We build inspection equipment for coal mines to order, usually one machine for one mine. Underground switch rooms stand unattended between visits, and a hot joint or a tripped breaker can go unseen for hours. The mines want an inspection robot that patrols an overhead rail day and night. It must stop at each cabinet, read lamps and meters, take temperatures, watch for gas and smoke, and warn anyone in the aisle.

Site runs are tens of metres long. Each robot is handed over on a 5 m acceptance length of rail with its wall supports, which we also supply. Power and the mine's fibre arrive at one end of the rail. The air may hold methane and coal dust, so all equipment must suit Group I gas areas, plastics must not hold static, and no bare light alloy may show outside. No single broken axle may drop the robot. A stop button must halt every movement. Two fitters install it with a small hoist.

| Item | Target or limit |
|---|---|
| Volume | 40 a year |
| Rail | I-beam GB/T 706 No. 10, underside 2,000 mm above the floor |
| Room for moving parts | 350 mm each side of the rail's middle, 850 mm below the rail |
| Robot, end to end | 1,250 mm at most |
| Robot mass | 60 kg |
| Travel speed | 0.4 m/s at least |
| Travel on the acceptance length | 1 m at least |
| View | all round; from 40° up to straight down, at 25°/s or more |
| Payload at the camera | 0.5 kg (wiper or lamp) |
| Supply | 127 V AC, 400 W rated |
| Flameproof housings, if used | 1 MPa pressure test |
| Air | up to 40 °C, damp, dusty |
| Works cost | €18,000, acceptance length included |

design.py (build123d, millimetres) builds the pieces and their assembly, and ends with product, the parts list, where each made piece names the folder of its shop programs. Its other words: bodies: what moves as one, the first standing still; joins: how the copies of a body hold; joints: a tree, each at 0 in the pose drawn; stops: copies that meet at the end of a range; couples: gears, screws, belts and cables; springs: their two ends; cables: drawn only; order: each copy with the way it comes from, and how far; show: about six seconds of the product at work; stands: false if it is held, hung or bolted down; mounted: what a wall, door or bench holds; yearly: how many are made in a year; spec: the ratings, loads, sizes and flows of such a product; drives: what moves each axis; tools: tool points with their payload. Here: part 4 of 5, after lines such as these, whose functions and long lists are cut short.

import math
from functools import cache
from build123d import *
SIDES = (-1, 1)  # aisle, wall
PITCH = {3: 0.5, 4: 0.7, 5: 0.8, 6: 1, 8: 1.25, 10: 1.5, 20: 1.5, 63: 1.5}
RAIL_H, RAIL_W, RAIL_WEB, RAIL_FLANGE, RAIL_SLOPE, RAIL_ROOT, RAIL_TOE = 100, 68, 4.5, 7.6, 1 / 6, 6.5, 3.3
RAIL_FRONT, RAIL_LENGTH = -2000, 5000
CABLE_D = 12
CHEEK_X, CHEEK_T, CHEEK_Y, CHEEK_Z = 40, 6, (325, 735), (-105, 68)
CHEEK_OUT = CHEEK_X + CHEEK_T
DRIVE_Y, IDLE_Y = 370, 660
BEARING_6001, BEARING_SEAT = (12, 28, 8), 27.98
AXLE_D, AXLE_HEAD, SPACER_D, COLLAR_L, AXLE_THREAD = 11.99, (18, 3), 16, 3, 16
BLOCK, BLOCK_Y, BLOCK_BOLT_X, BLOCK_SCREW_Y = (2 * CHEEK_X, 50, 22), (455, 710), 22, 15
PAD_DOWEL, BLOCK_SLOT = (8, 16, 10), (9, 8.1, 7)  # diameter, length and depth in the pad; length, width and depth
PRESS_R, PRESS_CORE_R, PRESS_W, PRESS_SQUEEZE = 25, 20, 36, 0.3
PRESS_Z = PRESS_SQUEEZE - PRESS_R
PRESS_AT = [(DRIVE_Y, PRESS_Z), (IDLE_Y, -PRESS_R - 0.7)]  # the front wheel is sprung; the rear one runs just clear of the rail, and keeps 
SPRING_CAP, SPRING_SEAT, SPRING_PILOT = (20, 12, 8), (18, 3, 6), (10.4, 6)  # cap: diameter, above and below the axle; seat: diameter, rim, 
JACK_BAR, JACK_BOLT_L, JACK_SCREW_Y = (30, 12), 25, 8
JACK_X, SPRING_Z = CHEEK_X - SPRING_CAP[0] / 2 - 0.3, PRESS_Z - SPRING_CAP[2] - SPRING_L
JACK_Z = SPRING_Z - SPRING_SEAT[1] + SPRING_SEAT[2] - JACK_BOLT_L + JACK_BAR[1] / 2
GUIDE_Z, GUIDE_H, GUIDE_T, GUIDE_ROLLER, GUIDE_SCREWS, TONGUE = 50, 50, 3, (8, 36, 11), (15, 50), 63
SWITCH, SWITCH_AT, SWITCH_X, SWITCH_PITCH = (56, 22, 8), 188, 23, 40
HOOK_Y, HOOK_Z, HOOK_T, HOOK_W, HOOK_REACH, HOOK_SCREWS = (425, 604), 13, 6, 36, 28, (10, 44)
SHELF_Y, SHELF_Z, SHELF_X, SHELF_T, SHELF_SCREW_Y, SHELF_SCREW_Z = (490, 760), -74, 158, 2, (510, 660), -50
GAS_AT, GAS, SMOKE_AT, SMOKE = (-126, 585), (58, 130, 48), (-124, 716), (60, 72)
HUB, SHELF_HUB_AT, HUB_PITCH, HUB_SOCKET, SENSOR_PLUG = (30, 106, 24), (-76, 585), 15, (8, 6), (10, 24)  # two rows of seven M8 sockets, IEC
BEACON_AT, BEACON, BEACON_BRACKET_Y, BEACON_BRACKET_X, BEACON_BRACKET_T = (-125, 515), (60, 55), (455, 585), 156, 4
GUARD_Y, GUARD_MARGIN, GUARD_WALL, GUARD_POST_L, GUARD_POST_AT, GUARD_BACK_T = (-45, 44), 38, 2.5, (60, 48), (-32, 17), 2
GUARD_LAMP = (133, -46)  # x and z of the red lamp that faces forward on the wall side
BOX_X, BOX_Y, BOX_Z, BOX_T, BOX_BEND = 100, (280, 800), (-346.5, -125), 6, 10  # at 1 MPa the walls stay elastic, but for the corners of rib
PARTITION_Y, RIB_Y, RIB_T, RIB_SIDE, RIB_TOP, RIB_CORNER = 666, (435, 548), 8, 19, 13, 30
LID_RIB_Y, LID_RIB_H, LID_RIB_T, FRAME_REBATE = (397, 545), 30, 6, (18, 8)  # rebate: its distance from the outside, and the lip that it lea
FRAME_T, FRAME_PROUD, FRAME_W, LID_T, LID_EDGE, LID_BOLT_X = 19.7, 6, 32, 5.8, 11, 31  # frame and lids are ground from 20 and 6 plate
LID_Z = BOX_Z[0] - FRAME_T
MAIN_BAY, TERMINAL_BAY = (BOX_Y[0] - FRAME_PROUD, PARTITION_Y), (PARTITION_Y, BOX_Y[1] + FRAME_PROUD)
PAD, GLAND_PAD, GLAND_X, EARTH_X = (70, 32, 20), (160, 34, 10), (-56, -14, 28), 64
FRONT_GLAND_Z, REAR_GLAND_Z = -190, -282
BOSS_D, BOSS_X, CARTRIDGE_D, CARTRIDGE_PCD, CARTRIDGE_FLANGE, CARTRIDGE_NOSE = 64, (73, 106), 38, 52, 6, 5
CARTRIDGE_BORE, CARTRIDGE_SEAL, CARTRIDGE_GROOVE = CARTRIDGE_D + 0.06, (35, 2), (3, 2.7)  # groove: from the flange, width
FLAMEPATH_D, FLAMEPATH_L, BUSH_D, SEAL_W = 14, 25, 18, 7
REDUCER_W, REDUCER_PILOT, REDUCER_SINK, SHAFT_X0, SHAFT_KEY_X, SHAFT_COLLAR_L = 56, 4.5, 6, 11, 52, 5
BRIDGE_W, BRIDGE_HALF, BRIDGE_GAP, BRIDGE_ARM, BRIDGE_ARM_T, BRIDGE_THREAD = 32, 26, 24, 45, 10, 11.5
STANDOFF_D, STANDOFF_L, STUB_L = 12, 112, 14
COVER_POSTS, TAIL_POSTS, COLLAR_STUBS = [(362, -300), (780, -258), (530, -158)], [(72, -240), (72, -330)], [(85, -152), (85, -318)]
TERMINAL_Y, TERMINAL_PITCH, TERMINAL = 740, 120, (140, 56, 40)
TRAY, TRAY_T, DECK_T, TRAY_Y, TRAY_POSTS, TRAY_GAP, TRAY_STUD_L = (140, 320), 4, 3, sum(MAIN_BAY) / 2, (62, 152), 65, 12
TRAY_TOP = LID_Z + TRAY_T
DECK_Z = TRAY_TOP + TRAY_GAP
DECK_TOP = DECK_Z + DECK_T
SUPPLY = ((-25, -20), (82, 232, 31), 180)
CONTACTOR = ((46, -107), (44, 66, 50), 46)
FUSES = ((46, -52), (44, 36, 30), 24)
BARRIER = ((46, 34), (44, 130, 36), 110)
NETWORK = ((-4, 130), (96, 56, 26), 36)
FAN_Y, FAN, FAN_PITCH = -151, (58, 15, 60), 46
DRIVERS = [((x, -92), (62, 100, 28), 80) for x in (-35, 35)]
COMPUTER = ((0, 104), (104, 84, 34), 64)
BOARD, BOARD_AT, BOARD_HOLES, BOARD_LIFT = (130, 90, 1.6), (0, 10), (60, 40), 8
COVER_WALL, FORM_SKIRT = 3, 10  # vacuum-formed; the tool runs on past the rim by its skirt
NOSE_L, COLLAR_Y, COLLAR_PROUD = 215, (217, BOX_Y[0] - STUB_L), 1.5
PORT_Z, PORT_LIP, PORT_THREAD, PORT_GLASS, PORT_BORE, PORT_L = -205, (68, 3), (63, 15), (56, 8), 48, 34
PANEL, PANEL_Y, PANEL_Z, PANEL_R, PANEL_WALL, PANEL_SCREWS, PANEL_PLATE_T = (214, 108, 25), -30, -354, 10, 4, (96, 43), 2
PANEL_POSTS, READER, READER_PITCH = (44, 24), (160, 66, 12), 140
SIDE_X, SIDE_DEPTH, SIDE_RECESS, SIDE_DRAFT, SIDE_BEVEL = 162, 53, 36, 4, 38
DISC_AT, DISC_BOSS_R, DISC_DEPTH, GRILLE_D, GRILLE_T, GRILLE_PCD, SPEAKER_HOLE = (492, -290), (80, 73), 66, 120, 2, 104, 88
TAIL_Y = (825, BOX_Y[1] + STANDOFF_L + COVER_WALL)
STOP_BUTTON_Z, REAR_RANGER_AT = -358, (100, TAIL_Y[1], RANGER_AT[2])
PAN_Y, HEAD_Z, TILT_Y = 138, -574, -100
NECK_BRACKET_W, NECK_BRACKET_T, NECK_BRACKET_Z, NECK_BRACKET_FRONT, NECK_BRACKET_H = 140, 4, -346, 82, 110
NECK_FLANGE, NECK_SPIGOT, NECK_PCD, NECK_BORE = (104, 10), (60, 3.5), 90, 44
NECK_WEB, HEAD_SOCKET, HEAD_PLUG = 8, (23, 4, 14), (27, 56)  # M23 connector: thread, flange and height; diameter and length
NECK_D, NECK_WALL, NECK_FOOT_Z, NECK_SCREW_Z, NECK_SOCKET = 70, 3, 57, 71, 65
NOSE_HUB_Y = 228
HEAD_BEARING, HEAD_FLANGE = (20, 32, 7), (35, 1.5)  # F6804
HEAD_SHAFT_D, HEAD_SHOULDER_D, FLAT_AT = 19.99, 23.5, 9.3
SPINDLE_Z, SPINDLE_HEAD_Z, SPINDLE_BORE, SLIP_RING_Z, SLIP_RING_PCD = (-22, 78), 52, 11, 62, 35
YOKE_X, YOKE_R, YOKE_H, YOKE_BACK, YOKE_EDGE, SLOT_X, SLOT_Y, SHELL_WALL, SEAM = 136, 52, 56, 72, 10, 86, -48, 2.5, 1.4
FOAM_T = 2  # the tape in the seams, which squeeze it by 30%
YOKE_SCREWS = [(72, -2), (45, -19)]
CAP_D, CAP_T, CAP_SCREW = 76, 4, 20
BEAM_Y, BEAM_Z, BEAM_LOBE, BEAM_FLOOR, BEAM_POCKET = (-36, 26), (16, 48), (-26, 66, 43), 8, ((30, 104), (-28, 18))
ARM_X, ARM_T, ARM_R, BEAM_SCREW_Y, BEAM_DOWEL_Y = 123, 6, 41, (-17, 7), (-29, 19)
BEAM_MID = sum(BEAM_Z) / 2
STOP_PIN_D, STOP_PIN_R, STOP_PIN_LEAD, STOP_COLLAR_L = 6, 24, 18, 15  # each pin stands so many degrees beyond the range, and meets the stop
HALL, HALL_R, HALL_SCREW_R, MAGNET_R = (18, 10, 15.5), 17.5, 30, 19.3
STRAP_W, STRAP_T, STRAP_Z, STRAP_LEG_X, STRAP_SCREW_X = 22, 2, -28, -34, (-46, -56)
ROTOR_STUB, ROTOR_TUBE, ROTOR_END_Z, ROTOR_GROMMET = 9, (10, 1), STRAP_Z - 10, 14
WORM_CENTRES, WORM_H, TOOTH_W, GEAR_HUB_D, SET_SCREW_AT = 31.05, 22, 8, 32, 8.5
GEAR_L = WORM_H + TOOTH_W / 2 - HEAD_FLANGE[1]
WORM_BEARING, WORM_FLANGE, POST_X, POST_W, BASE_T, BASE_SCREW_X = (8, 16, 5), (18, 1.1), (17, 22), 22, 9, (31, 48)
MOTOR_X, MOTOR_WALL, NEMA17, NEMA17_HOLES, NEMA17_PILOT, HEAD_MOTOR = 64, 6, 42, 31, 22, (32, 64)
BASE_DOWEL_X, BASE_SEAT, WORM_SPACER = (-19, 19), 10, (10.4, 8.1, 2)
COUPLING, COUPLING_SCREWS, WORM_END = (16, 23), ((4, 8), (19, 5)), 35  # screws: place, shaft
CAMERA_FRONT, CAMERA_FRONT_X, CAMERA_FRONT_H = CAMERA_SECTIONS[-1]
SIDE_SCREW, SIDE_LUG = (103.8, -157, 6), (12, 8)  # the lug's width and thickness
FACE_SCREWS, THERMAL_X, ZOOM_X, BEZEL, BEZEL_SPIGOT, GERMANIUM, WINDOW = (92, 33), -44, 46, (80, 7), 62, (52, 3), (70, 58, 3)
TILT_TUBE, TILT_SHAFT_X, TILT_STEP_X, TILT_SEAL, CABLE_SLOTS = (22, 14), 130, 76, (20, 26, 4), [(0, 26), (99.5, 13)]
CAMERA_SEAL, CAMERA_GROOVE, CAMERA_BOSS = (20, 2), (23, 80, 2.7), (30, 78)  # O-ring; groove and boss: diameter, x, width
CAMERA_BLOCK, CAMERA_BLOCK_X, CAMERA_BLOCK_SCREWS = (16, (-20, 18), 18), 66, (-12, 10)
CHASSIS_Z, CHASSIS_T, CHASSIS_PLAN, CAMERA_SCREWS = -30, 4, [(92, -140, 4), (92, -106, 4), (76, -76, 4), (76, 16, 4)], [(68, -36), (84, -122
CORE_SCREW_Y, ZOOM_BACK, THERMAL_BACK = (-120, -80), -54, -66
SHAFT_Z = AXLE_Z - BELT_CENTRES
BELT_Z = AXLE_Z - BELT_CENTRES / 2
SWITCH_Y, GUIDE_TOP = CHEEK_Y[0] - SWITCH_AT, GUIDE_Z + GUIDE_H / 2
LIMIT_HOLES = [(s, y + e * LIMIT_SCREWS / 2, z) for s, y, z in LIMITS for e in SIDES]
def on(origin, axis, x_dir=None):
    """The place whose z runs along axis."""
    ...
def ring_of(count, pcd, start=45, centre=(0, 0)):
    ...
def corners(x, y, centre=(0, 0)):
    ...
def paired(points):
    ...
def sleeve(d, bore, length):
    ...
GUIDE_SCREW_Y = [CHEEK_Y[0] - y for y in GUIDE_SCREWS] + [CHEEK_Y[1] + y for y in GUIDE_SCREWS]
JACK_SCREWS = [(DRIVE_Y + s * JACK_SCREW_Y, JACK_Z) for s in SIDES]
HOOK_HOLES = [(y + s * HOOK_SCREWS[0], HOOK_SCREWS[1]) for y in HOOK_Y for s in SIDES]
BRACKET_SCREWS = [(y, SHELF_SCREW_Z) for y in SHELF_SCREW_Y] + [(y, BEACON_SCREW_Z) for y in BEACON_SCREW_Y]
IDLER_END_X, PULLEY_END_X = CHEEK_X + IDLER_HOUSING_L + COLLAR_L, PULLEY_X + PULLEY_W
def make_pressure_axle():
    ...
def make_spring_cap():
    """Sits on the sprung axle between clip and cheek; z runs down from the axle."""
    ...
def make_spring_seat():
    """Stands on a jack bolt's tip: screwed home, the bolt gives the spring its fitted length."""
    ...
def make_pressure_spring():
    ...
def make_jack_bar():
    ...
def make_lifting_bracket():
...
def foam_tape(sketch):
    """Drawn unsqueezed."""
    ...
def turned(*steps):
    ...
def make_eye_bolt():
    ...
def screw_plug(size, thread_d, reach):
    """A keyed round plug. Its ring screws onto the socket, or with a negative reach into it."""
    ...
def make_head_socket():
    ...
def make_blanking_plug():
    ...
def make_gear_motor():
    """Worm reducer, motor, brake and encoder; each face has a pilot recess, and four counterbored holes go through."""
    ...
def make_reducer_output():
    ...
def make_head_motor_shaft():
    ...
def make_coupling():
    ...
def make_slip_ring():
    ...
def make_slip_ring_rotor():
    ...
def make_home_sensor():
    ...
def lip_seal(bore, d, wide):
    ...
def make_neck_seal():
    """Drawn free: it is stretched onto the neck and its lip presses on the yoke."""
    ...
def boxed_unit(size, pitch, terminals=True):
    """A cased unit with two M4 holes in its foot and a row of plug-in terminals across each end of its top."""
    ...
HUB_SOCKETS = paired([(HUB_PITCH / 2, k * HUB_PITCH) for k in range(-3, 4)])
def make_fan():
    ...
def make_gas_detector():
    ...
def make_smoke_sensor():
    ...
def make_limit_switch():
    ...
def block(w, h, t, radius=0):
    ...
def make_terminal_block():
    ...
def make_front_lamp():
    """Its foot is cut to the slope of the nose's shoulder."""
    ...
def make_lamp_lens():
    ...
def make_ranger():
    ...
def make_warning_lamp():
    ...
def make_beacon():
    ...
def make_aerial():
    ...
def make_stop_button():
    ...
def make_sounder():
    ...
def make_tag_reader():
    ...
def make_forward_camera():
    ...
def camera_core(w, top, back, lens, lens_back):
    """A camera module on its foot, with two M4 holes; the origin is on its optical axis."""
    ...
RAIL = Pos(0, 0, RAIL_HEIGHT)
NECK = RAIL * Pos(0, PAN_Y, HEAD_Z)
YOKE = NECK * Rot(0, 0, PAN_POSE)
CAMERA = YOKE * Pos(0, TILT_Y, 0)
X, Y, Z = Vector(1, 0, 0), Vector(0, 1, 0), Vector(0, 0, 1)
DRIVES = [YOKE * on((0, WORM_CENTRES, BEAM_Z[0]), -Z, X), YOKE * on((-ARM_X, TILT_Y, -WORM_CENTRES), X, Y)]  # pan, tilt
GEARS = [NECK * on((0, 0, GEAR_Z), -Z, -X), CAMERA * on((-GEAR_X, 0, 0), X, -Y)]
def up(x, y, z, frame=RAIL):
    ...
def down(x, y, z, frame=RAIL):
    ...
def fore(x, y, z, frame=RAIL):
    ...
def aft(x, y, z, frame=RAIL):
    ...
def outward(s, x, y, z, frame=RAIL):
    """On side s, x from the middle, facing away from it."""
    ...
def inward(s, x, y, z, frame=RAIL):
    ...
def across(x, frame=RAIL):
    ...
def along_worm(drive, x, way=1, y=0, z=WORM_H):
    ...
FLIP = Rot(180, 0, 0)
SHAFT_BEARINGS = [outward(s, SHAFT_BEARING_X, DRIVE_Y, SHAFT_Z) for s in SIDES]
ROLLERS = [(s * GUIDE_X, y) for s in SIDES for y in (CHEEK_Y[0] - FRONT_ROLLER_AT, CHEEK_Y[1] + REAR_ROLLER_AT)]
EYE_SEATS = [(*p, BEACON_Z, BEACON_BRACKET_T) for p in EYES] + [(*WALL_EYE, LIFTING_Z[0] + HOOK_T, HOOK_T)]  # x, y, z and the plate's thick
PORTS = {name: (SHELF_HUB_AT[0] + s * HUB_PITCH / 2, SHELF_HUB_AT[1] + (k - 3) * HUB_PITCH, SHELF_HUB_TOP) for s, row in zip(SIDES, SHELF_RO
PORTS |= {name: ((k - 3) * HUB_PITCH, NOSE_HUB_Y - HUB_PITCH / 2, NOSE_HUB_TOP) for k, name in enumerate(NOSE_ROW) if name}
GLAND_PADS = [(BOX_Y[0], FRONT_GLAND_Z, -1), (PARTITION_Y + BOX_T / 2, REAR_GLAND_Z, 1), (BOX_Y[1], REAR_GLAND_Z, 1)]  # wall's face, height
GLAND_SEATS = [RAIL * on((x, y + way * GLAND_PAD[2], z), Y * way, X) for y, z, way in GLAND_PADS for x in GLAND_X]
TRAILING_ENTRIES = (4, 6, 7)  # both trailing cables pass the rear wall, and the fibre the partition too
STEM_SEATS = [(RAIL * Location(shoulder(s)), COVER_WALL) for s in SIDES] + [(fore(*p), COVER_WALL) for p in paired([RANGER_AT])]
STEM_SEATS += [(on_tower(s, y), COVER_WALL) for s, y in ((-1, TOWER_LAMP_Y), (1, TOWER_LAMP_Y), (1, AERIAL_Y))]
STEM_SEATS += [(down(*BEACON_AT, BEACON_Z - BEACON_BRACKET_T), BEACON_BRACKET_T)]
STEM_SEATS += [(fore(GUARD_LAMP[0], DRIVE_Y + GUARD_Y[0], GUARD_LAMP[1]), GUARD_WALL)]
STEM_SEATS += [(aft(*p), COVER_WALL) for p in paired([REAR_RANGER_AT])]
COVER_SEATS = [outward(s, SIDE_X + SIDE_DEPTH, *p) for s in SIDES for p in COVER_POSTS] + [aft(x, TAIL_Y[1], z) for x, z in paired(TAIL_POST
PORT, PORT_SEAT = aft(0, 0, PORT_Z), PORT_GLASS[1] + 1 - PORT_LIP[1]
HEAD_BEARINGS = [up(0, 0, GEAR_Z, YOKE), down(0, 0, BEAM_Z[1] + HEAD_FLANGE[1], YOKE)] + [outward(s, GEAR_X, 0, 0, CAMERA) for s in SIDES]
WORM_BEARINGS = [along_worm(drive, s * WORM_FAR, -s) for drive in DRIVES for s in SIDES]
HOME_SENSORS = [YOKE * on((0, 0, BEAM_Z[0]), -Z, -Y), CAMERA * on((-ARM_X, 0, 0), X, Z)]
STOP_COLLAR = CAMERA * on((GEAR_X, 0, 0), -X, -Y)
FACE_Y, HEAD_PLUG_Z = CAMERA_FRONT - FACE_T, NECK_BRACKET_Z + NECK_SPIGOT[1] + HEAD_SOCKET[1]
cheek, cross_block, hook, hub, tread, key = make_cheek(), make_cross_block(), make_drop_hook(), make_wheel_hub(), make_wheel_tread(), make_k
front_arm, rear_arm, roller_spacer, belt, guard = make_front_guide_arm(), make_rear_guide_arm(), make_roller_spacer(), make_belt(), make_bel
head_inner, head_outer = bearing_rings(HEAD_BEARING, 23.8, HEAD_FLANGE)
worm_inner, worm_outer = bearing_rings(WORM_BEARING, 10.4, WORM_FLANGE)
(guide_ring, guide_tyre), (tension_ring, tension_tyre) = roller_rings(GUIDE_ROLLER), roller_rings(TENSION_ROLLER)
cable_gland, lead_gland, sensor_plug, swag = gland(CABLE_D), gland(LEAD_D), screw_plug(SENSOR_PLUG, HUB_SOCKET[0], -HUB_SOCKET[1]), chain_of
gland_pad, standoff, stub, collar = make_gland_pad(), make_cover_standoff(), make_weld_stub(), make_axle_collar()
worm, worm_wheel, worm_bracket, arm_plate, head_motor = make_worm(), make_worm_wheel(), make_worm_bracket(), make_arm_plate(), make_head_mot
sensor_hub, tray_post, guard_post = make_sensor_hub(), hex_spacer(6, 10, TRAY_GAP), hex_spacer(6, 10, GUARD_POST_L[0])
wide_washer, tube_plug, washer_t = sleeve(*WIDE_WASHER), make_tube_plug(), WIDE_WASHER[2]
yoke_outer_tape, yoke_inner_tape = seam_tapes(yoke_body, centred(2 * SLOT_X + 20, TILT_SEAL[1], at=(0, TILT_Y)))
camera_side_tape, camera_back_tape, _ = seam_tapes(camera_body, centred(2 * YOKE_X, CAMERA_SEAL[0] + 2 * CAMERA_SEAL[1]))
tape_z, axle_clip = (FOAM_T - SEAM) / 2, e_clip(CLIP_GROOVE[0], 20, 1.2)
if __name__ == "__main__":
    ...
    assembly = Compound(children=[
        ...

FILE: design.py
        outward(1, 0, *PRESS_AT[1]) * make_pressure_axle(),  # Pressure axle-1
        *[outward(s, PRESS_W / 2 + 0.18, *p) * axle_clip for p in PRESS_AT for s in SIDES],  # Pressure clip
        *[outward(s, CHEEK_OUT, *PRESS_AT[1]) * washer(6) for s in SIDES],  # Pressure washer
        *[outward(s, CHEEK_OUT + WASHER[6][2], *PRESS_AT[1]) * cap_screw(6, 16) for s in SIDES],  # Pressure screw
        *[down(s * JACK_X, *PRESS_AT[0]) * make_spring_cap() for s in SIDES],  # Spring cap
        *[up(s * JACK_X, DRIVE_Y, PRESS_Z + AXLE_D / 2 + 6) * set_screw(5, 6) for s in SIDES],  # Cap set screw
        *[up(s * JACK_X, DRIVE_Y, SPRING_Z) * make_pressure_spring() for s in SIDES],  # Pressure spring
        *[up(s * JACK_X, DRIVE_Y, SPRING_Z - SPRING_SEAT[1]) * make_spring_seat() for s in SIDES],  # Spring seat
        up(0, DRIVE_Y, JACK_Z) * make_jack_bar(),  # Jack bar-1
        *[outward(s, CHEEK_OUT, *p) * cap_screw(6, 16) for s in SIDES for p in JACK_SCREWS],  # Jack bar screw
        *[down(s * JACK_X, DRIVE_Y, JACK_Z - JACK_BAR[1] / 2) * hex_bolt(6, JACK_BOLT_L) for s in SIDES],  # Jack bolt
        *[RAIL * on((s * CHEEK_OUT, CHEEK_Y[0], GUIDE_Z), X * -s, -Y) * front_arm for s in SIDES],  # Front guide arm
        *[RAIL * on((s * CHEEK_OUT, CHEEK_Y[1], GUIDE_Z), X * -s, Y) * rear_arm for s in SIDES],  # Rear guide arm
        *[outward(s, CHEEK_OUT + GUIDE_T, y, GUIDE_Z) * cap_screw(6, 10) for s in SIDES for y in GUIDE_SCREW_Y],  # Guide arm screw
        *[up(*p, GUIDE_Z - GUIDE_ROLLER[2] / 2) * guide_ring for p in ROLLERS],  # Side roller ring
        *[up(*p, GUIDE_Z - GUIDE_ROLLER[2] / 2) * guide_tyre for p in ROLLERS],  # Side roller
        *[up(*p, z) * roller_spacer for p in ROLLERS for z in (GUIDE_TOP - GUIDE_H + GUIDE_T, GUIDE_Z + GUIDE_ROLLER[2] / 2)],  # Roller spacer
        *[up(*p, GUIDE_TOP) * hex_bolt(8, 60) for p in ROLLERS],  # Roller bolt
        *[down(*p, GUIDE_TOP - GUIDE_H) * lock_nut(8) for p in ROLLERS],  # Roller nut
        *[up(s * SWITCH_X, SWITCH_Y, GUIDE_TOP) * make_limit_switch() for s in SIDES],  # Limit switch
        *[up(*p, GUIDE_TOP + SWITCH[2] - 3.5) * cap_screw(3, 8) for s in SIDES for p in unit_screws((s * SWITCH_X, SWITCH_Y), SWITCH_PITCH)],  # Limit switch screw
        *[inward(s, CHEEK_X, y, HOOK_Z) * hook for s in SIDES for y in HOOK_Y],  # Drop hook
        *[outward(s, CHEEK_OUT, *p) * cap_screw(5, 12) for s, holes in zip(SIDES, (HOOK_HOLES, HOOK_HOLES[2:])) for p in holes],  # Hook screw
        RAIL * make_lifting_bracket(),  # Lifting bracket-1
        *[outward(1, CHEEK_OUT + HOOK_T, *p) * cap_screw(5, 20) for p in HOOK_HOLES[:2]],  # Lifting screw
        RAIL * make_sensor_shelf(),  # Sensor shelf-1
        RAIL * make_beacon_bracket(),  # Beacon bracket-1
        *[outward(-1, CHEEK_OUT + SHELF_T, *p) * cap_screw(5, 8) for p in BRACKET_SCREWS[:2]],  # Shelf fixing screw
        *[outward(-1, CHEEK_OUT + BEACON_BRACKET_T, *p) * cap_screw(5, 10) for p in BRACKET_SCREWS[2:]],  # Bracket screw
        up(*GAS_AT, SHELF_Z) * make_gas_detector(),  # Gas detector-1
        up(*SMOKE_AT, SHELF_Z) * make_smoke_sensor(),  # Smoke sensor-1
        *[place * sensor_hub for place in (up(*SHELF_HUB_AT, SHELF_Z), up(0, NOSE_HUB_Y, NECK_BRACKET_Z + NECK_BRACKET_T) * Rot(0, 0, 90))],  # Sensor hub
        *[up(*p) * sensor_plug for p in PORTS.values()],  # Sensor plug
        *[down(*p, SHELF_Z - SHELF_T) * cap_screw(4, 8) for p in SHELF_UNITS],  # Shelf screw
        STEM_SEATS[7][0] * make_beacon(),  # Beacon-1
        *[up(x, y, z) * Rot(0, 0, turn) * make_eye_bolt() for (x, y, z, _), turn in zip(EYE_SEATS, (-20, 75, -20))],  # Eye bolt
        *[down(x, y, z - t) * nut(8, 6.8) for x, y, z, t in EYE_SEATS],  # Eye nut

        RAIL * make_box_hood(),  # Box hood-1

        *[across(x) * make_box_side() for x in (-BOX_X, BOX_IN)],  # Box side
        fore(0, PARTITION_Y + BOX_T / 2, 0) * make_partition(),  # Partition-1
        *[fore(0, y + RIB_T / 2, 0) * make_box_rib() for y in RIB_Y],  # Box rib
        up(0, 0, LID_Z) * Rot(0, 180, 0) * make_flange_frame(),  # Flange frame-1
        *[up(0, y, BOX_Z[1]) * make_carriage_pad() for y in BLOCK_Y],  # Carriage pad
        *[up(0, y, BOX_Z[1] + PAD[2] - PAD_DOWEL[2]) * dowel(*PAD_DOWEL[:2]) for y in BLOCK_Y],  # Pad dowel
        *[RAIL * on((0, y, z), Y * way, X) * gland_pad for y, z, way in GLAND_PADS],  # Gland pad
        *[outward(s, BOSS_X[0], DRIVE_Y, SHAFT_Z) * make_drive_boss() for s in SIDES],  # Drive boss
        *[outward(s, BOX_X, *p) * standoff for s in SIDES for p in COVER_POSTS],  # Cover standoff
        *[aft(x, BOX_Y[1], z) * standoff for x, z in paired(TAIL_POSTS)],  # Cover standoff
        *[fore(x, BOX_Y[0], z) * stub for x, z in paired(COLLAR_STUBS)],  # Weld stub
        *[down(s * TERMINAL_PITCH / 2, TERMINAL_Y, CEILING_Z) * stub for s in SIDES],  # Weld stub
        down(0, DRIVE_Y + BRIDGE_ARM, CEILING_Z) * stub,  # Weld stub-7
        up(0, PAN_Y, NECK_BRACKET_Z) * make_neck_bracket(),  # Neck bracket-1
        up(0, 0, LID_Z) * make_main_lid(),  # Main lid-1
        *[fore(0, y + RIB_T / 2, LID_Z - LID_T) * make_lid_rib() for y in LID_RIB_Y],  # Lid rib
        up(0, 0, LID_Z) * make_terminal_lid(),  # Terminal lid-1
        up(0, 0, LID_Z) * make_lid_seal(MAIN_BAY),  # Main lid seal-1
        up(0, 0, LID_Z) * make_lid_seal(TERMINAL_BAY),  # Terminal lid seal-1
        *[down(*p, LID_Z - LID_T) * cap_screw(8, 16) for p in MAIN_BOLTS + TERMINAL_BOLTS],  # Lid screw
        *[GLAND_SEATS[k] * cable_gland for k in TRAILING_ENTRIES],  # Cable gland
        *[seat * lead_gland for k, seat in enumerate(GLAND_SEATS) if k not in TRAILING_ENTRIES],  # Lead gland
        *[aft(EARTH_X, y + GLAND_PAD[2], z) * washer(8) for y, z, _ in GLAND_PADS[1:]],  # Earth washer
        *[aft(EARTH_X, y + GLAND_PAD[2] + 1.6, z) * hex_bolt(8, 10) for y, z, _ in GLAND_PADS[1:]],  # Earth stud
        down(0, TERMINAL_Y, CEILING_Z - STUB_L) * make_terminal_block(),  # Terminal block-1
        *[down(s * TERMINAL_PITCH / 2, TERMINAL_Y, CEILING_Z - STUB_L - 4) * cap_screw(6, 12) for s in SIDES],  # Terminal screw
        outward(1, 0, DRIVE_Y, SHAFT_Z) * make_motor_bridge(),  # Motor bridge-1
        down(0, DRIVE_Y + BRIDGE_ARM, CEILING_Z - STUB_L - BRIDGE_ARM_T) * wide_washer,  # Bridge washer-1
        down(0, DRIVE_Y + BRIDGE_ARM, CEILING_Z - STUB_L - BRIDGE_ARM_T - washer_t) * cap_screw(6, 20),  # Bridge screw-1
        *[outward(s, REDUCER_X + REDUCER_W / 2 - REDUCER_SINK, DRIVE_Y + u, SHAFT_Z + v) * cap_screw(5, 60) for s in SIDES for u, v in CARTRIDGE_SCREWS],  # Motor bolt
        *[outward(1, s * REDUCER_X, DRIVE_Y, SHAFT_Z) * make_gear_motor() for s in SIDES],  # Travel gear motor
        *[outward(s, REDUCER_X, DRIVE_Y, SHAFT_Z) * make_reducer_output() for s in SIDES],  # Reducer output
        *[outward(s, CARTRIDGE_X, DRIVE_Y, SHAFT_Z) * make_shaft_cartridge() for s in SIDES],  # Shaft cartridge
        *[outward(s, CARTRIDGE_X, DRIVE_Y, SHAFT_Z) * make_flamepath_bush() for s in SIDES],  # Flamepath bush
        *[outward(s, 0, DRIVE_Y, SHAFT_Z) * make_drive_shaft() for s in SIDES],  # Drive shaft
        *[inward(s, REDUCER_X - OUTPUT_L / 2, DRIVE_Y, SHAFT_Z) * make_shaft_collar() for s in SIDES],  # Shaft collar
        *[inward(s, SHAFT_CLIP_X - 0.02, DRIVE_Y, SHAFT_Z) * Rot(0, 0, 90) * axle_clip for s in SIDES],  # Shaft clip
        *[outward(s, CARTRIDGE_X + CARTRIDGE_GROOVE_Z + CARTRIDGE_GROOVE[1] / 2, DRIVE_Y, SHAFT_Z) * o_ring(*CARTRIDGE_SEAL) for s in SIDES],  # Cartridge seal
        *[place * Pos(0, 0, BEARING_6001[2]) * make_seal_sleeve() for place in SHAFT_BEARINGS],  # Seal sleeve
        *[place * Pos(0, 0, BEARING_6001[2]) * lip_seal(SPACER_D, BEARING_6001[1], SEAL_W) for place in SHAFT_BEARINGS],  # Shaft seal
        *[outward(s, CARTRIDGE_X + CARTRIDGE_L, DRIVE_Y + u, SHAFT_Z + v) * button_screw(5, 16) for s in SIDES for u, v in CARTRIDGE_SCREWS],  # Cartridge screw
        *[outward(s, PULLEY_END_X, DRIVE_Y, SHAFT_Z) * washer(10) for s in SIDES],  # Shaft washer
        *[outward(s, PULLEY_END_X + 2, DRIVE_Y, SHAFT_Z) * lock_nut(10) for s in SIDES],  # Shaft nut

        *[up(*p, LID_Z) * make_weld_stud() for p in corners(*TRAY_POSTS, (0, TRAY_Y))],  # Tray stud
        up(0, TRAY_Y, LID_Z) * make_lower_tray(),  # Lower tray-1
        up(0, TRAY_Y, DECK_Z) * make_upper_tray(),  # Upper tray-1
        *[up(*p, TRAY_TOP) * tray_post for p in corners(*TRAY_POSTS, (0, TRAY_Y))],  # Tray post
        *[down(x, TRAY_Y + y, LID_Z + sunk_by(4)) * sunk_screw(4, 10) for x, y in LOWER_UNIT_SCREWS],  # Lower tray screw
        *[down(x, TRAY_Y + y, DECK_Z) * cap_screw(4, 8) for x, y in UPPER_UNIT_SCREWS],  # Upper tray screw
        *[up(*p, DECK_TOP) * cap_screw(6, 12) for p in corners(*TRAY_POSTS, (0, TRAY_Y))],  # Tray post screw
        up(0, TRAY_Y, TRAY_TOP) * Pos(SUPPLY[0]) * boxed_unit(*SUPPLY[1:]),  # Power supply-1
        up(0, TRAY_Y, TRAY_TOP) * Pos(CONTACTOR[0]) * boxed_unit(*CONTACTOR[1:]),  # Drive contactor-1
        up(0, TRAY_Y, TRAY_TOP) * Pos(FUSES[0]) * boxed_unit(*FUSES[1:]),  # Fuse block-1
        up(0, TRAY_Y, TRAY_TOP) * Pos(BARRIER[0]) * boxed_unit(*BARRIER[1:]),  # Safety barrier-1
        up(0, TRAY_Y, TRAY_TOP) * Pos(NETWORK[0]) * boxed_unit(*NETWORK[1:], terminals=False),  # Ethernet switch-1
        up(0, TRAY_Y + FAN_Y, TRAY_TOP) * make_fan(),  # Fan-1
        *[up(0, TRAY_Y, DECK_TOP) * Pos(at) * boxed_unit(*unit) for at, *unit in DRIVERS],  # Servo driver
        up(0, TRAY_Y, DECK_TOP) * Pos(COMPUTER[0]) * boxed_unit(*COMPUTER[1:]),  # Computer-1
        *[up(x, TRAY_Y + y, DECK_Z) * sleeve(4.2, 3, BOARD_LIFT) for x, y in corners(*BOARD_HOLES, BOARD_AT)],  # Board standoff
        up(0, TRAY_Y, DECK_Z + BOARD_LIFT) * Pos(BOARD_AT) * make_io_board(),  # IO board-1
        *[up(x, TRAY_Y + y, DECK_Z + BOARD_LIFT + BOARD[2]) * cap_screw(3, 8) for x, y in corners(*BOARD_HOLES, BOARD_AT)],  # Board screw

        RAIL * make_nose(),  # Nose-1
        RAIL * make_collar(),  # Collar-1
        *[fore(x, COLLAR_Y[1] - COVER_WALL, z) * wide_washer for x, z in paired(COLLAR_STUBS)],  # Collar washer
        *[fore(x, COLLAR_Y[1] - COVER_WALL - washer_t, z) * cap_screw(6, 12) for x, z in paired(COLLAR_STUBS)],  # Collar screw
        *[RAIL * Location(seat.offset(-COVER_WALL)) * insert(4, 8) for seat in NOSE_SCREW_SEATS],  # Collar insert
        *[RAIL * Location(seat) * button_screw(4, 12) for seat in NOSE_SCREW_SEATS],  # Nose screw
        *[down(s * 40, NOSE_HUB_Y, NECK_BRACKET_Z) * cap_screw(4, 10) for s in SIDES],  # Hub screw
        *[seat * make_front_lamp() for seat, _ in STEM_SEATS[:2]],  # Front lamp
        *[seat * Rot(LAMP_LEAN, 0, 0) * make_lamp_lens() for seat, _ in STEM_SEATS[:2]],  # Front lamp lens
        *[seat * make_ranger() for seat, _ in STEM_SEATS[2:4] + STEM_SEATS[9:]],  # Ultrasonic ranger
        *[seat * make_warning_lamp() for seat, _ in STEM_SEATS[4:6] + STEM_SEATS[8:9]],  # Warning lamp
        fore(-GUARD_LAMP[0], DRIVE_Y + GUARD_Y[0], 2 * BELT_Z - GUARD_LAMP[1]) * make_blanking_plug(),  # Blanking plug-1
        STEM_SEATS[6][0] * Rot(0, 0, -45) * make_aerial(),  # Aerial-1
        *[seat * Pos(0, 0, -wall) * FLIP * thin_nut(12) for seat, wall in STEM_SEATS],  # Stem nut
        PORT * make_port_bezel(),  # Port bezel-1
        PORT * Pos(0, 0, PORT_SEAT - PORT_GLASS[1]) * turned((0, 0), (PORT_GLASS[0], 0), PORT_GLASS, (0, PORT_GLASS[1])),  # Port glass-1
        PORT * Pos(0, 0, PORT_SEAT) * make_forward_camera(),  # Forward camera-1
        PORT * Location(radial(0, PORT_BORE / 2 + 6, PORT_SCREW_AT)) * set_screw(5, 6),  # Port set screw-1
        PORT * Pos(0, 0, COVER_WALL) * thin_nut(PORT_THREAD[0]),  # Port nut-1
        fore(0, PANEL_Y, PANEL_Z) * make_white_panel(),  # White panel-1
        fore(0, PANEL_Y + PANEL_PLATE_T, PANEL_Z) * make_panel_plate(),  # Panel plate-1
        fore(0, PANEL_Y, PANEL_Z) * make_tag_reader(),  # Tag reader-1
        *[aft(s * READER_PITCH / 2, PANEL_Y + PANEL_PLATE_T, PANEL_Z) * cap_screw(4, 8) for s in SIDES],  # Reader screw
        *[aft(x, PANEL_Y + PANEL_PLATE_T, z) * cap_screw(4, 10) for x, z in corners(*PANEL_SCREWS, (0, PANEL_Z))],  # Panel screw
        fore(0, PANEL_Y, PANEL_Z) * grommet(6, READER_HOLE, PANEL_PLATE_T),  # Panel grommet-1
        *[fore(x, PANEL_Y, z) * button_screw(4, 10) for x, z in corners(*PANEL_POSTS, (0, PANEL_Z))],  # Panel plate screw
        *[fore(x, NOSE_FRONT_Y, z) * make_panel_spacer() for x, z in corners(*PANEL_POSTS, (0, PANEL_Z))],  # Panel spacer
        *[aft(x, NOSE_FRONT_Y + COVER_WALL, z) * cap_screw(4, 12) for x, z in corners(*PANEL_POSTS, (0, PANEL_Z))],  # Panel post screw
        outward(-1, SIDE_X, 0, 0) * make_aisle_cover(),  # Aisle cover-1
        outward(1, SIDE_X, 0, 0) * make_wall_cover(),  # Wall cover-1
        *[outward(s, SIDE_X + DISC_DEPTH, *DISC_AT) * make_sounder_grille() for s in SIDES],  # Sounder grille
        *[outward(s, SIDE_X + DISC_DEPTH - COVER_WALL, *DISC_AT) * make_sounder() for s in SIDES],  # Sounder
        *[outward(s, SIDE_X + DISC_DEPTH + GRILLE_T, *DISC_AT) * Pos(p) * button_screw(4, 12) for s in SIDES for p in GRILLE_SCREWS],  # Grille screw
        *[seat * wide_washer for seat in COVER_SEATS],  # Cover washer
        *[seat * Pos(0, 0, washer_t) * button_screw(6, 12) for seat in COVER_SEATS],  # Cover screw
        RAIL * make_tail(),  # Tail-1
        *[aft(x, TAIL_Y[1], REAR_GLAND_Z) * grommet(CABLE_D + 0.6, 20, COVER_WALL) for x in GLAND_X[:2]],  # Grommet
        aft(0, TAIL_Y[1], STOP_BUTTON_Z) * make_stop_button(),  # Emergency stop button-1
        fore(0, TAIL_Y[1] - COVER_WALL, STOP_BUTTON_Z) * thin_nut(22),  # Button nut-1

        up(0, PAN_Y, NECK_BRACKET_Z) * make_neck_flange(),  # Neck flange-1
        up(0, PAN_Y, NECK_BRACKET_Z + NECK_SPIGOT[1]) * make_head_socket(),  # Head socket-1
        up(0, PAN_Y, HEAD_PLUG_Z) * screw_plug(HEAD_PLUG, HEAD_SOCKET[0], HEAD_SOCKET[2] - HEAD_SOCKET[1]),  # Head plug-1
        up(0, 0, NECK_FOOT_Z, NECK) * make_neck_tube(),  # Neck tube-1
        *[up(*p, NECK_BRACKET_Z + NECK_BRACKET_T) * cap_screw(6, 12) for p in ring_of(4, NECK_PCD, centre=(0, PAN_Y))],  # Neck flange screw
        *[NECK * Location(radial(angle, NECK_D / 2, NECK_SCREW_Z)) * button_screw(5, 10) for angle in NECK_SCREW_ANGLES],  # Neck screw
        up(0, 0, YOKE_H, NECK) * make_neck_seal(),  # Neck seal-1
        NECK * make_pan_spindle(),  # Pan spindle-1
        up(0, 0, GEAR_Z + HEAD_BEARING[2], NECK) * make_spindle_spacer(),  # Spindle spacer-1
        down(0, 0, GEAR_Z - GEAR_L, NECK) * thin_nut(20),  # Spindle nut-1
        up(0, 0, SLIP_RING_Z, NECK) * make_slip_ring(),  # Slip ring-1
        *[up(*p, SLIP_RING_Z + 2.5, NECK) * cap_screw(4, 8) for p in SLIP_RING_SCREWS],  # Slip ring screw
        up(0, 0, SLIP_RING_Z, YOKE) * make_slip_ring_rotor(),  # Slip ring rotor-1
        up(0, 0, ROTOR_END_Z, YOKE) * make_rotor_tube(),  # Rotor tube-1
        YOKE * make_rotor_strap(),  # Rotor strap-1
        up(0, 0, STRAP_Z, YOKE) * grommet(ROTOR_TUBE[0] - 0.5, ROTOR_GROMMET, STRAP_T),  # Rotor grommet-1
        *[down(x, 0, BEAM_Z[0] - STRAP_T, YOKE) * cap_screw(3, 8) for x in STRAP_SCREW_X],  # Strap screw
        YOKE * make_yoke_beam(),  # Yoke beam-1
        *[across(x, CAMERA) * arm_plate for x in (-ARM_X - ARM_T, ARM_X)],  # Arm plate
        *[outward(s, ARM_X - 7, y, BEAM_MID, YOKE) * dowel(4, 12) for s in SIDES for y in BEAM_DOWEL_Y],  # Beam dowel
        *[outward(s, ARM_X + ARM_T, y, BEAM_MID, YOKE) * button_screw(5, 16) for s in SIDES for y in BEAM_SCREW_Y],  # Beam screw
        *[inward(1, ARM_X + ARM_T, *p, CAMERA) * dowel(STOP_PIN_D, 20) for p in STOP_PINS],  # Tilt stop pin
        *[place * head_inner for place in HEAD_BEARINGS],  # Head bearing inner ring
        *[place * head_outer for place in HEAD_BEARINGS],  # Head bearing outer ring
        *[drive * worm_bracket for drive in DRIVES],  # Worm bracket
        *[up(x, WORM_CENTRES, BEAM_Z[0] + BASE_SEAT, YOKE) * cap_screw(5, 16) for x in BASE_SCREW_X],  # Pan bracket screw
        *[outward(-1, ARM_X + ARM_T, x, -WORM_CENTRES, CAMERA) * button_screw(5, 12) for x in BASE_SCREW_X],  # Tilt bracket screw
        *[drive * Pos(x, 0, -ARM_T) * dowel(4, 12) for drive in DRIVES for x in BASE_DOWEL_X],  # Bracket dowel
        *[along_worm(drive, 0) * worm for drive in DRIVES],  # Worm
        *[place * worm_inner for place in WORM_BEARINGS],  # Worm bearing inner ring
        *[place * worm_outer for place in WORM_BEARINGS],  # Worm bearing outer ring
        *[along_worm(drive, WORM_FAR) * make_worm_spacer() for drive in DRIVES],  # Worm spacer
        *[along_worm(drive, WORM_CLIP_X) * e_clip(WORM_CLIP[0], 14, 0.9) for drive in DRIVES],  # Worm clip
        *[along_worm(drive, -WORM_FAR, -1) * lock_nut(6) for drive in DRIVES],  # Worm nut
        *[along_worm(drive, COUPLING_X) * make_coupling() for drive in DRIVES],  # Coupling
        *[along_worm(drive, COUPLING_X) * Location(radial(90, shaft / 2 + 4, z)) * set_screw(3, 4) for drive in DRIVES for z, shaft in COUPLING_SCREWS],  # Coupling screw
        *[along_worm(drive, MOTOR_X, -1) * head_motor for drive in DRIVES],  # Head gear motor
        *[along_worm(drive, MOTOR_X, -1) * make_head_motor_shaft() for drive in DRIVES],  # Head motor shaft
        *[along_worm(drive, MOTOR_X - MOTOR_WALL, -1, *p) * cap_screw(3, 10) for drive in DRIVES for p in NEMA17_SCREWS],  # Head motor screw
        *[gear * worm_wheel for gear in GEARS],  # Worm wheel
        *[gear * Location(radial(0, FLAT_AT + 6, SET_SCREW_AT)) * set_screw(5, 6) for gear in GEARS],  # Wheel set screw
        *[gear * Pos(0, -MAGNET_R, GEAR_L - TOOTH_W) * turned((0, 0), (4, 0), (4, 2), (0, 2)) for gear in GEARS],  # Home magnet
        *[place * make_home_sensor() for place in HOME_SENSORS],  # Home sensor
        *[place * Pos(HALL_SCREW_R, 0, HALL[2]) * cap_screw(3, 20) for place in HOME_SENSORS],  # Home sensor screw
        up(0, 0, 0, YOKE) * make_yoke_upper_shell(),  # Yoke upper shell-1
        up(0, 0, 0, YOKE) * make_yoke_lower_shell(),  # Yoke lower shell-1
        up(0, 0, tape_z, YOKE) * yoke_outer_tape,  # Yoke outer gasket-1
        up(0, 0, tape_z, YOKE) * yoke_inner_tape,  # Yoke inner gasket-1
        *[down(*p, BEAM_Z[0] + BEAM_FLOOR, YOKE) * insert(4, 8) for p in paired(YOKE_SCREWS)],  # Yoke insert
        *[down(*p, BEAM_Z[0] - 5, YOKE) * cap_screw(4, 20) for p in paired(YOKE_SCREWS)],  # Yoke screw
        *[outward(s, YOKE_X, 0, 0, CAMERA) * make_tilt_cap() for s in SIDES],  # Tilt cap
        *[outward(s, YOKE_X + CAP_T, *p, CAMERA) * button_screw(3, 16) for s in SIDES for p in CAP_SCREWS],  # Cap screw
        *[outward(s, SLOT_X + 1.15, 0, 0, CAMERA) * lip_seal(*TILT_SEAL) for s in SIDES],  # Tilt seal

        CAMERA * on((0, 0, 0), X, -Y) * make_tilt_shaft(),  # Tilt shaft-1
        STOP_COLLAR * make_stop_collar(),  # Stop collar-1
        STOP_COLLAR * Location(radial(0, FLAT_AT + 12, SET_SCREW_AT)) * cap_screw(5, 12),  # Stop screw-1
        *[across(s * CAMERA_BLOCK_X, CAMERA) * make_camera_block() for s in SIDES],  # Camera block
        *[fore(s * CAMERA_BLOCK_X, -FLAT_AT - 7, 0, CAMERA) * set_screw(5, 6) for s in SIDES],  # Block set screw
        up(0, 0, CHASSIS_Z, CAMERA) * make_camera_chassis(),  # Camera chassis-1
        *[down(*p, CHASSIS_Z - CHASSIS_T, CAMERA) * cap_screw(4, 10) for p in CHASSIS_SCREWS],  # Chassis screw
        up(ZOOM_X, 0, 0, CAMERA) * camera_core(50, 30, ZOOM_BACK, 46, -156),  # Zoom camera-1
        up(THERMAL_X, 0, 0, CAMERA) * camera_core(45, 23, THERMAL_BACK, 42, -144),  # Thermal camera-1
        CAMERA * make_camera_upper_shell(),  # Camera upper shell-1
        CAMERA * make_camera_lower_shell(),  # Camera lower shell-1
        up(0, 0, tape_z, CAMERA) * camera_back_tape,  # Camera back gasket-1
        *[up(0, 0, tape_z, CAMERA) * Rot(0, turn, 0) * camera_side_tape for turn in (0, 180)],  # Camera side gasket
        *[outward(s, CAMERA_GROOVE[1] + CAMERA_GROOVE[2] / 2, 0, 0, CAMERA) * o_ring(*CAMERA_SEAL) for s in SIDES],  # Camera seal
        *[down(*p, CHASSIS_Z, CAMERA) * insert(4, 8) for p in paired(CAMERA_SCREWS)],  # Camera insert
        *[down(*p, CHASSIS_Z - CHASSIS_T - 3, CAMERA) * cap_screw(4, 16) for p in paired(CAMERA_SCREWS)],  # Camera screw
        fore(0, CAMERA_FRONT, 0, CAMERA) * make_face_plate(),  # Face plate-1
        fore(0, CAMERA_FRONT - FOAM_T / 2, 0, CAMERA) * foam_tape(face_rim()),  # Face gasket-1
        *[fore(x, CAMERA_FRONT, z, CAMERA) * insert(3, 6) for x, z in corners(*FACE_SCREWS)],  # Face insert
        *[fore(x, FACE_Y, z, CAMERA) * button_screw(3, 10) for x, z in corners(*FACE_SCREWS)],  # Face screw
        *[fore(x, FACE_Y, z, CAMERA) * insert(4, 8) for x, z in PAYLOAD_POINTS],  # Payload insert
        *[outward(s, SIDE_LUG_X, *SIDE_SCREW[1:], CAMERA) * insert(3, 6) for s in SIDES],  # Side insert
        *[outward(s, *SIDE_SCREW, CAMERA) * button_screw(3, 8) for s in SIDES],  # Side screw
        fore(THERMAL_X, FACE_Y, 0, CAMERA) * make_lens_bezel(),  # Lens bezel-1
        aft(THERMAL_X, FACE_Y - 1, 0, CAMERA) * turned((0, 0), (GERMANIUM[0], 0), GERMANIUM, (0, GERMANIUM[1])),  # Germanium window-1
        aft(ZOOM_X, FACE_Y + 0.2, 0, CAMERA) * block(*WINDOW, 6),  # Camera window-1
    ])


# ---------------------------------------------------------------- product
YELLOW, BLACK, ZINC = "#d9c91c paint", "#17181a paint", "zinc steel"
S235, S355, C45, STAINLESS, ALUMINIUM = "mild steel S235", "structural steel S355", "steel C45", "stainless steel 304", "aluminium 6061-T6"


def made(material, finish, *names):
    return {name: {"folder": name.lower().replace(" ", "_"), "material": material, "finish": finish} for name in names}


def standard(size, *names, **more):
    return {name: {"bought": size, **more} for name in names}


def unit(name, grams, finish, material="steel", threads=()):
    return {"bought": name, "grams": grams, "finish": finish, "material": material, "threads": list(threads)}


def thread(d, start, end, male=False, pitch=None):
    return {"male": male, "d": d, "pitch": pitch or PITCH[d], "from": list(start), "to": list(end)}


def tapped(points, d, z0, z1):
    return [thread(d, (*p, z0), (*p, z1)) for p in points]


def foot_threads(pitch):
    return tapped(unit_screws((0, 0), pitch), 4, 0, 8)


def stem(length=14):
    return [thread(12, (0, 0, 0), (0, 0, -length), True, 1)]


GEAR_MOTOR = "worm gear motor, brushless 24 V 100 W 3000 rpm 0.32 N m, reducer 20:1, with encoder and spring brake 0.5 N m"
# Everything in the head is intrinsically safe, each motor on a barrier output of its own: at that output's 1.5 A its winding stores 0.23 mJ, under methane's 0.525
HEAD_GEAR_MOTOR = "intrinsically safe (Ex ib I) potted gear motor, ironless brushless 12 V 1.3 A 0.2 mH, planetary 15:1, 0.25 N m at 400 rpm, with encoder and RS-485 driver with home input"
SLIP_RING = "capsule slip ring 22 mm, 18 ways 2 A with two Ethernet channels, for intrinsically safe circuits"
FRONT_LAMP = "LED spot lamp 12 V 5 W, intrinsically safe"
SIDE_ROLLER, BELT_ROLLER = "polyurethane-covered track roller 8 x 36 x 11", "ball-bearing belt idler 8 x 28 x 17"
HEAD_BEARING_NAME, WORM_BEARING_NAME = "flanged ball bearing F6804-2RS", "flanged ball bearing F688-2RS"
TAPES = {"Yoke outer gasket": 710, "Yoke inner gasket": 240, "Camera back gasket": 240, "Camera side gasket": 165, "Face gasket": 560}  # lengths

pieces = {
    **made(S235, ZINC, "Wall plate", "Bracket post", "Bracket arm", "Bracket stay", "Chain lug", "Hanger plate", "Hanger lug", "Rail clip", "End stop", "Clamp spacer", "Trolley tie", "Trolley side", "Tow bar",
           "Rail brace", "Tag arm", "Rotor strap", "Panel plate"),
    **made(S235, BLACK, "Guard back", "Beacon bracket", "Neck flange", "Neck tube"),
    **made(S355, ZINC, "Drop hook"),
    **made(S355, BLACK, "Trolley floor", "Front guide arm", "Rear guide arm", "Sensor shelf", "Carriage cheek", "Cross block", "Jack bar", "Lifting bracket"),
    **made(S355, BLACK, "Box hood", "Box side", "Partition", "Box rib", "Flange frame", "Carriage pad", "Gland pad", "Drive boss", "Cover standoff", "Weld stub", "Neck bracket", "Main lid", "Lid rib", "Terminal lid"),
    **made(C45, BLACK, "Drive housing", "Idler housing", "Tension post"),
    **made(C45, "nickel", "Shaft cartridge"),
    **made(C45, ZINC, "Wheel hub", "Pressure hub", "Trolley pin", "Pressure axle", "Drive spacer", "Idler spacer", "Axle collar", "Roller spacer", "Spindle spacer", "Stop collar", "Panel spacer",
           "Sprung axle", "Spring cap", "Spring seat", "Shaft collar", "Worm spacer"),
    **made("alloy steel 42CrMo4", "nickel", "Drive axle", "Idler axle", "Drive shaft"),
    **made("alloy steel 42CrMo4", "blackened steel", "Worm"),
    **made(STAINLESS, "stainless steel", "Seal sleeve", "Pan spindle", "Tilt shaft", "Rotor tube", "Pressure spring"),
    **made(STAINLESS, BLACK, "Port bezel"),
    **made(S235, "#d9662a paint", "Sounder grille"),
    **made("phosphor bronze", "bronze", "Flamepath bush", "Worm wheel"),
    **made(ALUMINIUM, "aluminium", "Yoke beam", "Arm plate", "Worm bracket", "Camera block", "Camera chassis", "Lower tray", "Upper tray", "Motor bridge"),
    # Against static sparks, paint on plastics is a dissipative grade (under 1 Gohm), earthed through the screws; treads, trolley wheels and saddles are antistatic grades, and the PA12 a flame-retardant one
    **made("TPU", "#b8501e plastic", "Wheel tread", "Pressure tread"),
    **made("acetal (POM)", "black plastic", "Trolley wheel", "Tilt cap"),
    **made("ABS V0", "white paint", "White panel"),
    **made("PA12", YELLOW, "Collar"),
    **made("PA12", BLACK, "Belt guard", "Yoke upper shell", "Yoke lower shell", "Camera upper shell", "Camera lower shell", "Face plate", "Lens bezel"),

    **made("ABS V0", YELLOW, "Nose", "Aisle cover", "Wall cover", "Tail"),
    **made("ABS V0", "#d9c91c plastic", "Cable saddle"),
    **made("FR4", "green", "IO board"),

    # Screws go into metal with medium thread lock; those that pass through ABS carry a nylon patch instead, and those in the head's shells go in with sealant
    **standard("ISO4762 M3x8", "Limit switch screw", "Board screw", "Strap screw"),
    **standard("ISO4762 M3x10", "Head motor screw"),
    **standard("ISO4762 M3x20", "Home sensor screw"),
    **standard("ISO4762 M4x8", "Shelf screw", "Upper tray screw", "Reader screw", "Slip ring screw"),
    **standard("ISO4762 M4x10", "Hub screw", "Panel screw", "Chassis screw"),
    **standard("ISO4762 M4x12", "Panel post screw"),
    **standard("ISO4762 M4x16", "Camera screw"),
    **standard("ISO4762 M4x20", "Yoke screw"),
    **standard("ISO4762 M5x8", "Shelf fixing screw"),
    **standard("ISO4762 M5x10", "Bracket screw"),
    **standard("ISO4762 M5x12", "Housing screw", "Hook screw", "Stop screw"),
    **standard("ISO4762 M5x16", "Pan bracket screw"),
    **standard("ISO4762 M5x20", "Lifting screw"),
    **standard("ISO4762 M5x60", "Motor bolt"),
    **standard("ISO4762 M6x10", "Guide arm screw"),
    **standard("ISO4762 M6x12", "Terminal screw", "Tray post screw", "Collar screw", "Neck flange screw"),
    **standard("ISO4762 M6x16", "Saddle screw", "Guard post screw", "Pressure screw", "Jack bar screw"),
    **standard("ISO4762 M6x20", "Bridge screw"),
    **standard("ISO4762 M8x16", "Lid screw"),
    **standard("ISO4762 M8x20", "Block screw"),
    **standard("ISO4762 M10x35", "Hanging screw"),
    **standard("ISO10642 M3x8", "Magnet screw"),
    **standard("ISO10642 M4x10", "Lower tray screw"),
    **standard("ISO7380 M3x8", "Side screw"),
    **standard("ISO7380 M3x10", "Face screw", finish="blackened steel"),
    **standard("ISO7380 M3x16", "Cap screw", finish="blackened steel"),
    **standard("ISO7380 M4x10", "Panel plate screw"),
    **standard("ISO7380 M4x12", "Grille screw", "Tag screw"),
    **standard("ISO7380 M4x12", "Nose screw", finish=YELLOW),
    **standard("ISO7380 M5x10", "Neck screw", finish="blackened steel"),
    **standard("ISO7380 M5x12", "Tilt bracket screw"),
    **standard("ISO7380 M5x16", "Beam screw", "Cartridge screw"),
    **standard("ISO7380 M6x12", "Guard screw", finish="blackened steel"),
    **standard("ISO7380 M6x12", "Cover screw", finish=YELLOW),
    **standard("ISO4017 M6x25", "Jack bolt"),
    **standard("ISO4017 M8x10", "Earth stud", finish="brass"),
    **standard("ISO4017 M8x20", "Clip bolt"),
    **standard("ISO4017 M8x25", "Tow screw"),
    **standard("ISO4017 M8x30", "End stop bolt"),
    **standard("ISO4017 M8x60", "Roller bolt"),
    **standard("ISO4017 M8x110", "Clamp bolt", "Tie bolt"),
    **standard("ISO4017 M10x30", "Chain bolt", "Brace bolt"),
    **standard("ISO4017 M10x40", "Lug bolt"),
    **standard("ISO4026 M3x4", "Coupling screw"),
    **standard("ISO4026 M5x6", "Port set screw", "Wheel set screw", "Block set screw", "Cap set screw"),
    **standard("ISO7040 M6", "Buffer nut", "Worm nut"),
    **standard("ISO7040 M8", "End stop nut", "Trolley nut", "Clamp nut", "Tie nut", "Roller nut", "Tow nut", "Tension nut"),
    **standard("ISO7040 M10", "Chain nut", "Brace nut", "Axle nut", "Shaft nut"),
    **standard("ISO4032 M8", "Eye nut"),
    **standard("ISO4035 M12x1", "Stem nut"),
    **standard("ISO4035 M20x1", "Spindle nut"),
    **standard("ISO7089 M6", "Pressure washer"),
    **standard("ISO7089 M8", "Tension washer", "Earth washer"),
    **standard("ISO7089 M10", "Chain washer", "Hanging washer", "Axle washer", "Shaft washer"),
    **standard("ISO2338 4x12", "Beam dowel", "Bracket dowel"),
    **standard("ISO2338 5x14", "Block dowel"),
    **standard("ISO2338 6x20", "Tilt stop pin"),
    **standard("ISO2338 8x16", "Pad dowel"),
    **standard("INSERT M3x6", "Face insert", "Side insert"),
    **standard("INSERT M4x8", "Collar insert", "Yoke insert", "Camera insert", "Payload insert"),
    **standard("INSERT M6x12", "Saddle insert"),
    **standard("DIN6799 7", "Worm clip"),
    **standard("DIN6799 10", "Pressure clip", "Shaft clip"),
    **standard("ORING 20x2", "Camera seal"),
    **standard("ORING 35x2", "Cartridge seal"),
    **standard("STANDOFF M3x8", "Board standoff"),
    **standard("MAGNET 4x2", "Home magnet"),
    **standard("BEARING 6001", "Bearing inner ring", "Bearing outer ring"),

    "Rail": unit(f"rolled I-beam GB/T 706 No. 10, {RAIL_LENGTH} long, cut, drilled and tapped", round(11.26 * RAIL_LENGTH), "#5d6570 paint",
                 threads=[thread(3, (s * RAIL_WEB / 2, y, z), (-s * RAIL_WEB / 2, y, z)) for s, y, z in LIMIT_HOLES]),
    "Chain": unit("long-link chain DIN 763 6 mm, 5 links", 130, ZINC),
    "Slack chain": unit("long-link chain DIN 763 6 mm, 7 links", 182, ZINC),
    "Position tag": unit("UHF RFID disc tag 30 x 6 for metal", 6, "black plastic", "PA6"),
    "Supply plug": unit("flameproof cable plug 127 V 16 A, two poles and earth", 700, "brass", "brass"),
    "Data plug": unit("mine fibre plug, two cores", 90, "black plastic", "brass"),
    "Limit magnet": unit("block magnet 100 x 12 x 4 with two countersunk holes", 35, "nickel"),
    "Buffer": unit("rubber buffer 25 x 25 with M6 stud", 25, "black rubber", "rubber NR", [thread(6, (0, 0, 0), (0, 0, -12), True)]),
    "Eye bolt": unit("eye bolt DIN 580 M8", 55, "blackened steel", threads=[thread(8, (0, 0, 0), (0, 0, -13), True)]),
    "Key": unit("parallel key DIN 6885 A 4 x 4 x 16", 2, "steel"),
    "Pulley": unit("timing pulley HTD 24-5M-15 with flanges, bore 12 with keyway", 150, "steel"),
    "Plain pulley": unit("timing pulley HTD 24-5M-15 without flanges, bore 12 with keyway", 140, "steel"),
    "Tension bolt": unit("coach bolt DIN 603 M8 x 110", 47, ZINC, threads=[thread(8, (0, 0, -88), (0, 0, -110), True)]),
    "Belt": unit("toothed belt HTD 600-5M-15, antistatic", 35, "black rubber", "rubber CR"),
    "Tension roller ring": unit(BELT_ROLLER, 12, "steel"),
    "Tension roller": unit(BELT_ROLLER, 45, "steel"),
    "Side roller ring": unit(SIDE_ROLLER, 6, "steel"),
    "Side roller": unit(SIDE_ROLLER, 16, "black plastic", "TPU"),
    "Guard post": unit("hexagon spacer M6 x 60, tapped both ends", 35, "blackened steel", threads=tapped([(0, 0)], 6, 0, 14) + tapped([(0, 0)], 6, GUARD_POST_L[0], GUARD_POST_L[0] - 14)),
    "Guard spacer": unit("hexagon spacer M6 x 48 with stud", 54, ZINC, threads=[thread(6, (0, 0, 0), (0, 0, -12), True)] + tapped([(0, 0)], 6, GUARD_POST_L[1], GUARD_POST_L[1] - 14)),
    **{name: unit("wide washer ISO 7093 M6", 2.8, finish) for name, finish in (("Guard washer", "blackened steel"), ("Collar washer", ZINC), ("Bridge washer", ZINC), ("Cover washer", YELLOW))},
    "Tube plug": unit("ribbed plug for square tube 50 x 3", 14, "grey plastic", "LDPE"),
    "Tray post": unit("hexagon spacer M6 x 65, tapped both ends", 13, "aluminium", "aluminium", tapped([(0, 0)], 6, 0, 14) + tapped([(0, 0)], 6, TRAY_GAP, TRAY_GAP - 14)),
    "Tray stud": unit("weld stud ISO 13918 PT M6 x 12", 2.6, "steel", threads=[thread(6, (0, 0, 1), (0, 0, TRAY_STUD_L), True)]),
    "Main lid seal": unit("O-ring, cord 3, 960 long", 9, "black rubber", "rubber NBR"),
    "Terminal lid seal": unit("O-ring, cord 3, 455 long", 4, "black rubber", "rubber NBR"),
    "Shaft seal": unit("radial shaft seal 16 x 28 x 7", 6, "black rubber", "rubber NBR"),
    "Tilt seal": unit("radial shaft seal 20 x 26 x 4", 2, "black rubber", "rubber NBR"),
    "Neck seal": unit("V-ring seal VA-70", 9, "black rubber", "rubber NBR"),
    "Blanking plug": unit("snap-in blanking plug 12.5", 1, "black plastic", "LDPE"),
    "Grommet": unit("cable grommet 12 x 20 x 3", 2, "black rubber", "rubber CR"),
    "Panel grommet": unit("cable grommet 6 x 12 x 2", 1, "black rubber", "rubber CR"),
    "Rotor grommet": unit("grommet 9.5 x 14 x 2", 1, "black rubber", "rubber CR"),
    **{name: unit(f"self-adhesive EPDM foam tape 2.5 x 2, {length} long", length / 1000, "black rubber", "foam") for name, length in TAPES.items()},
    **{name: unit(f"flameproof cable gland M20 x 1.5, sealing ring for cables of {fits}", 70, "nickel", "brass", [thread(20, (0, 0, 0), (0, 0, -15), True)])
       for name, fits in (("Cable gland", "11 to 13"), ("Lead gland", "6 to 8"))},
    "Sensor plug": unit("keyed screw plug M8 x 1, moulded on its lead", 4, "black plastic", "PA6", [thread(8, (0, 0, 0), (0, 0, -HUB_SOCKET[1]), True, 1)]),
    "Head socket": unit("keyed panel socket M23, 19 poles, with M20 x 1.5 stem", 35, "nickel", "brass",
                        [thread(20, (0, 0, 0), (0, 0, -NECK_WEB), True), thread(23, (0, 0, HEAD_SOCKET[1]), (0, 0, HEAD_SOCKET[2]), True, 1)]),
    "Head plug": unit("keyed screw plug M23, 19 poles", 70, "nickel", "brass", [thread(23, (0, 0, 0), (0, 0, HEAD_SOCKET[2] - HEAD_SOCKET[1]), False, 1)]),
    "Head bearing inner ring": unit(HEAD_BEARING_NAME, 7, "steel"),
    "Head bearing outer ring": unit(HEAD_BEARING_NAME, 13, "steel"),
    "Worm bearing inner ring": unit(WORM_BEARING_NAME, 1.5, "steel"),
    "Worm bearing outer ring": unit(WORM_BEARING_NAME, 3, "steel"),
    "Coupling": unit("beam coupling 16 x 23, bores 5 and 8, for set screws", 9, "aluminium", "aluminium", [thread(3, (0, COUPLING[0] / 2, z), (0, shaft / 2, z)) for z, shaft in COUPLING_SCREWS]),
    "Travel gear motor": unit(GEAR_MOTOR, 2120, "dark grey paint"),
    "Reducer output": unit(GEAR_MOTOR, 80, "steel"),
    "Head gear motor": unit(HEAD_GEAR_MOTOR, 300, BLACK, threads=tapped(corners(NEMA17_HOLES / 2, NEMA17_HOLES / 2), 3, 0, -5)),
    "Head motor shaft": unit(HEAD_GEAR_MOTOR, 6, "steel"),
    "Slip ring": unit(SLIP_RING, 25, "black plastic", "PA6"),
    "Slip ring rotor": unit(SLIP_RING, 8, "brass", "brass"),
    "Home sensor": unit("Hall home switch 12 V, intrinsically safe", 5, "black plastic", "PA6"),
    "Limit switch": unit("magnetic reed limit switch, normally closed, for intrinsically safe circuits", 30, "black plastic", "PA6"),
    "Terminal block": unit("terminal block, 8 ways, with mains fuse 10 A", 260, "grey plastic", "PA6 V0"),
    "Power supply": unit("fanless power supply 127 V AC to 24 V 500 W, 200% for 5 s, cooled through its base", 900, "aluminium", "aluminium", foot_threads(SUPPLY[2])),
    "Drive contactor": unit("DC contactor 40 A, coil 24 V 3 W", 240, "grey plastic", "PA6 V0", foot_threads(CONTACTOR[2])),
    "Fuse block": unit("fuse block 24 V with blade fuses 25, 5, 3, 1 and 1 A", 60, "black plastic", "PA6 V0", foot_threads(FUSES[2])),
    "Fan": unit("axial fan 24 V 1.5 W, 25 m3/h, with tapped foot", 45, "black plastic", "PA6 V0", tapped(paired([(FAN_PITCH / 2, 0)]), 4, 0, 8)),
    "Safety barrier": unit("intrinsically safe DC-DC converter module, 24 V to 5 x 12 V 1.5 A, with barriers for RS-485 and three Ethernet lines, and two switch relays", 340, "blue plastic", "PA6 V0", foot_threads(BARRIER[2])),
    "Ethernet switch": unit("Ethernet switch with fibre port, 24 V 4 W", 160, "dark grey paint", threads=foot_threads(NETWORK[2])),
    "Servo driver": unit("brushless servo driver 24 V, 6 A rated, 15 A peak, RS-485, with forward and reverse inhibit inputs", 220, BLACK, "aluminium", foot_threads(DRIVERS[0][2])),
    "Computer": unit("fanless computer 24 V 15 W", 420, "aluminium", "aluminium", foot_threads(COMPUTER[2])),
    "Sensor hub": unit("potted sensor distribution box with bus node, radio and audio output, intrinsically safe, 14 M8 sockets, 12 V", 150, "black plastic", "PA6",
                       foot_threads(80) + [thread(8, (*p, HUB[2]), (*p, HUB[2] - HUB_SOCKET[1] - 1), False, 1) for p in HUB_SOCKETS]),
    "Gas detector": unit("methane, carbon monoxide, temperature and humidity detector 12 V 1 W, intrinsically safe", 600, "light grey paint", threads=foot_threads(100)),
    "Smoke sensor": unit("mine smoke sensor 12 V 0.5 W, intrinsically safe", 200, "#b08a4a paint", threads=foot_threads(36)),
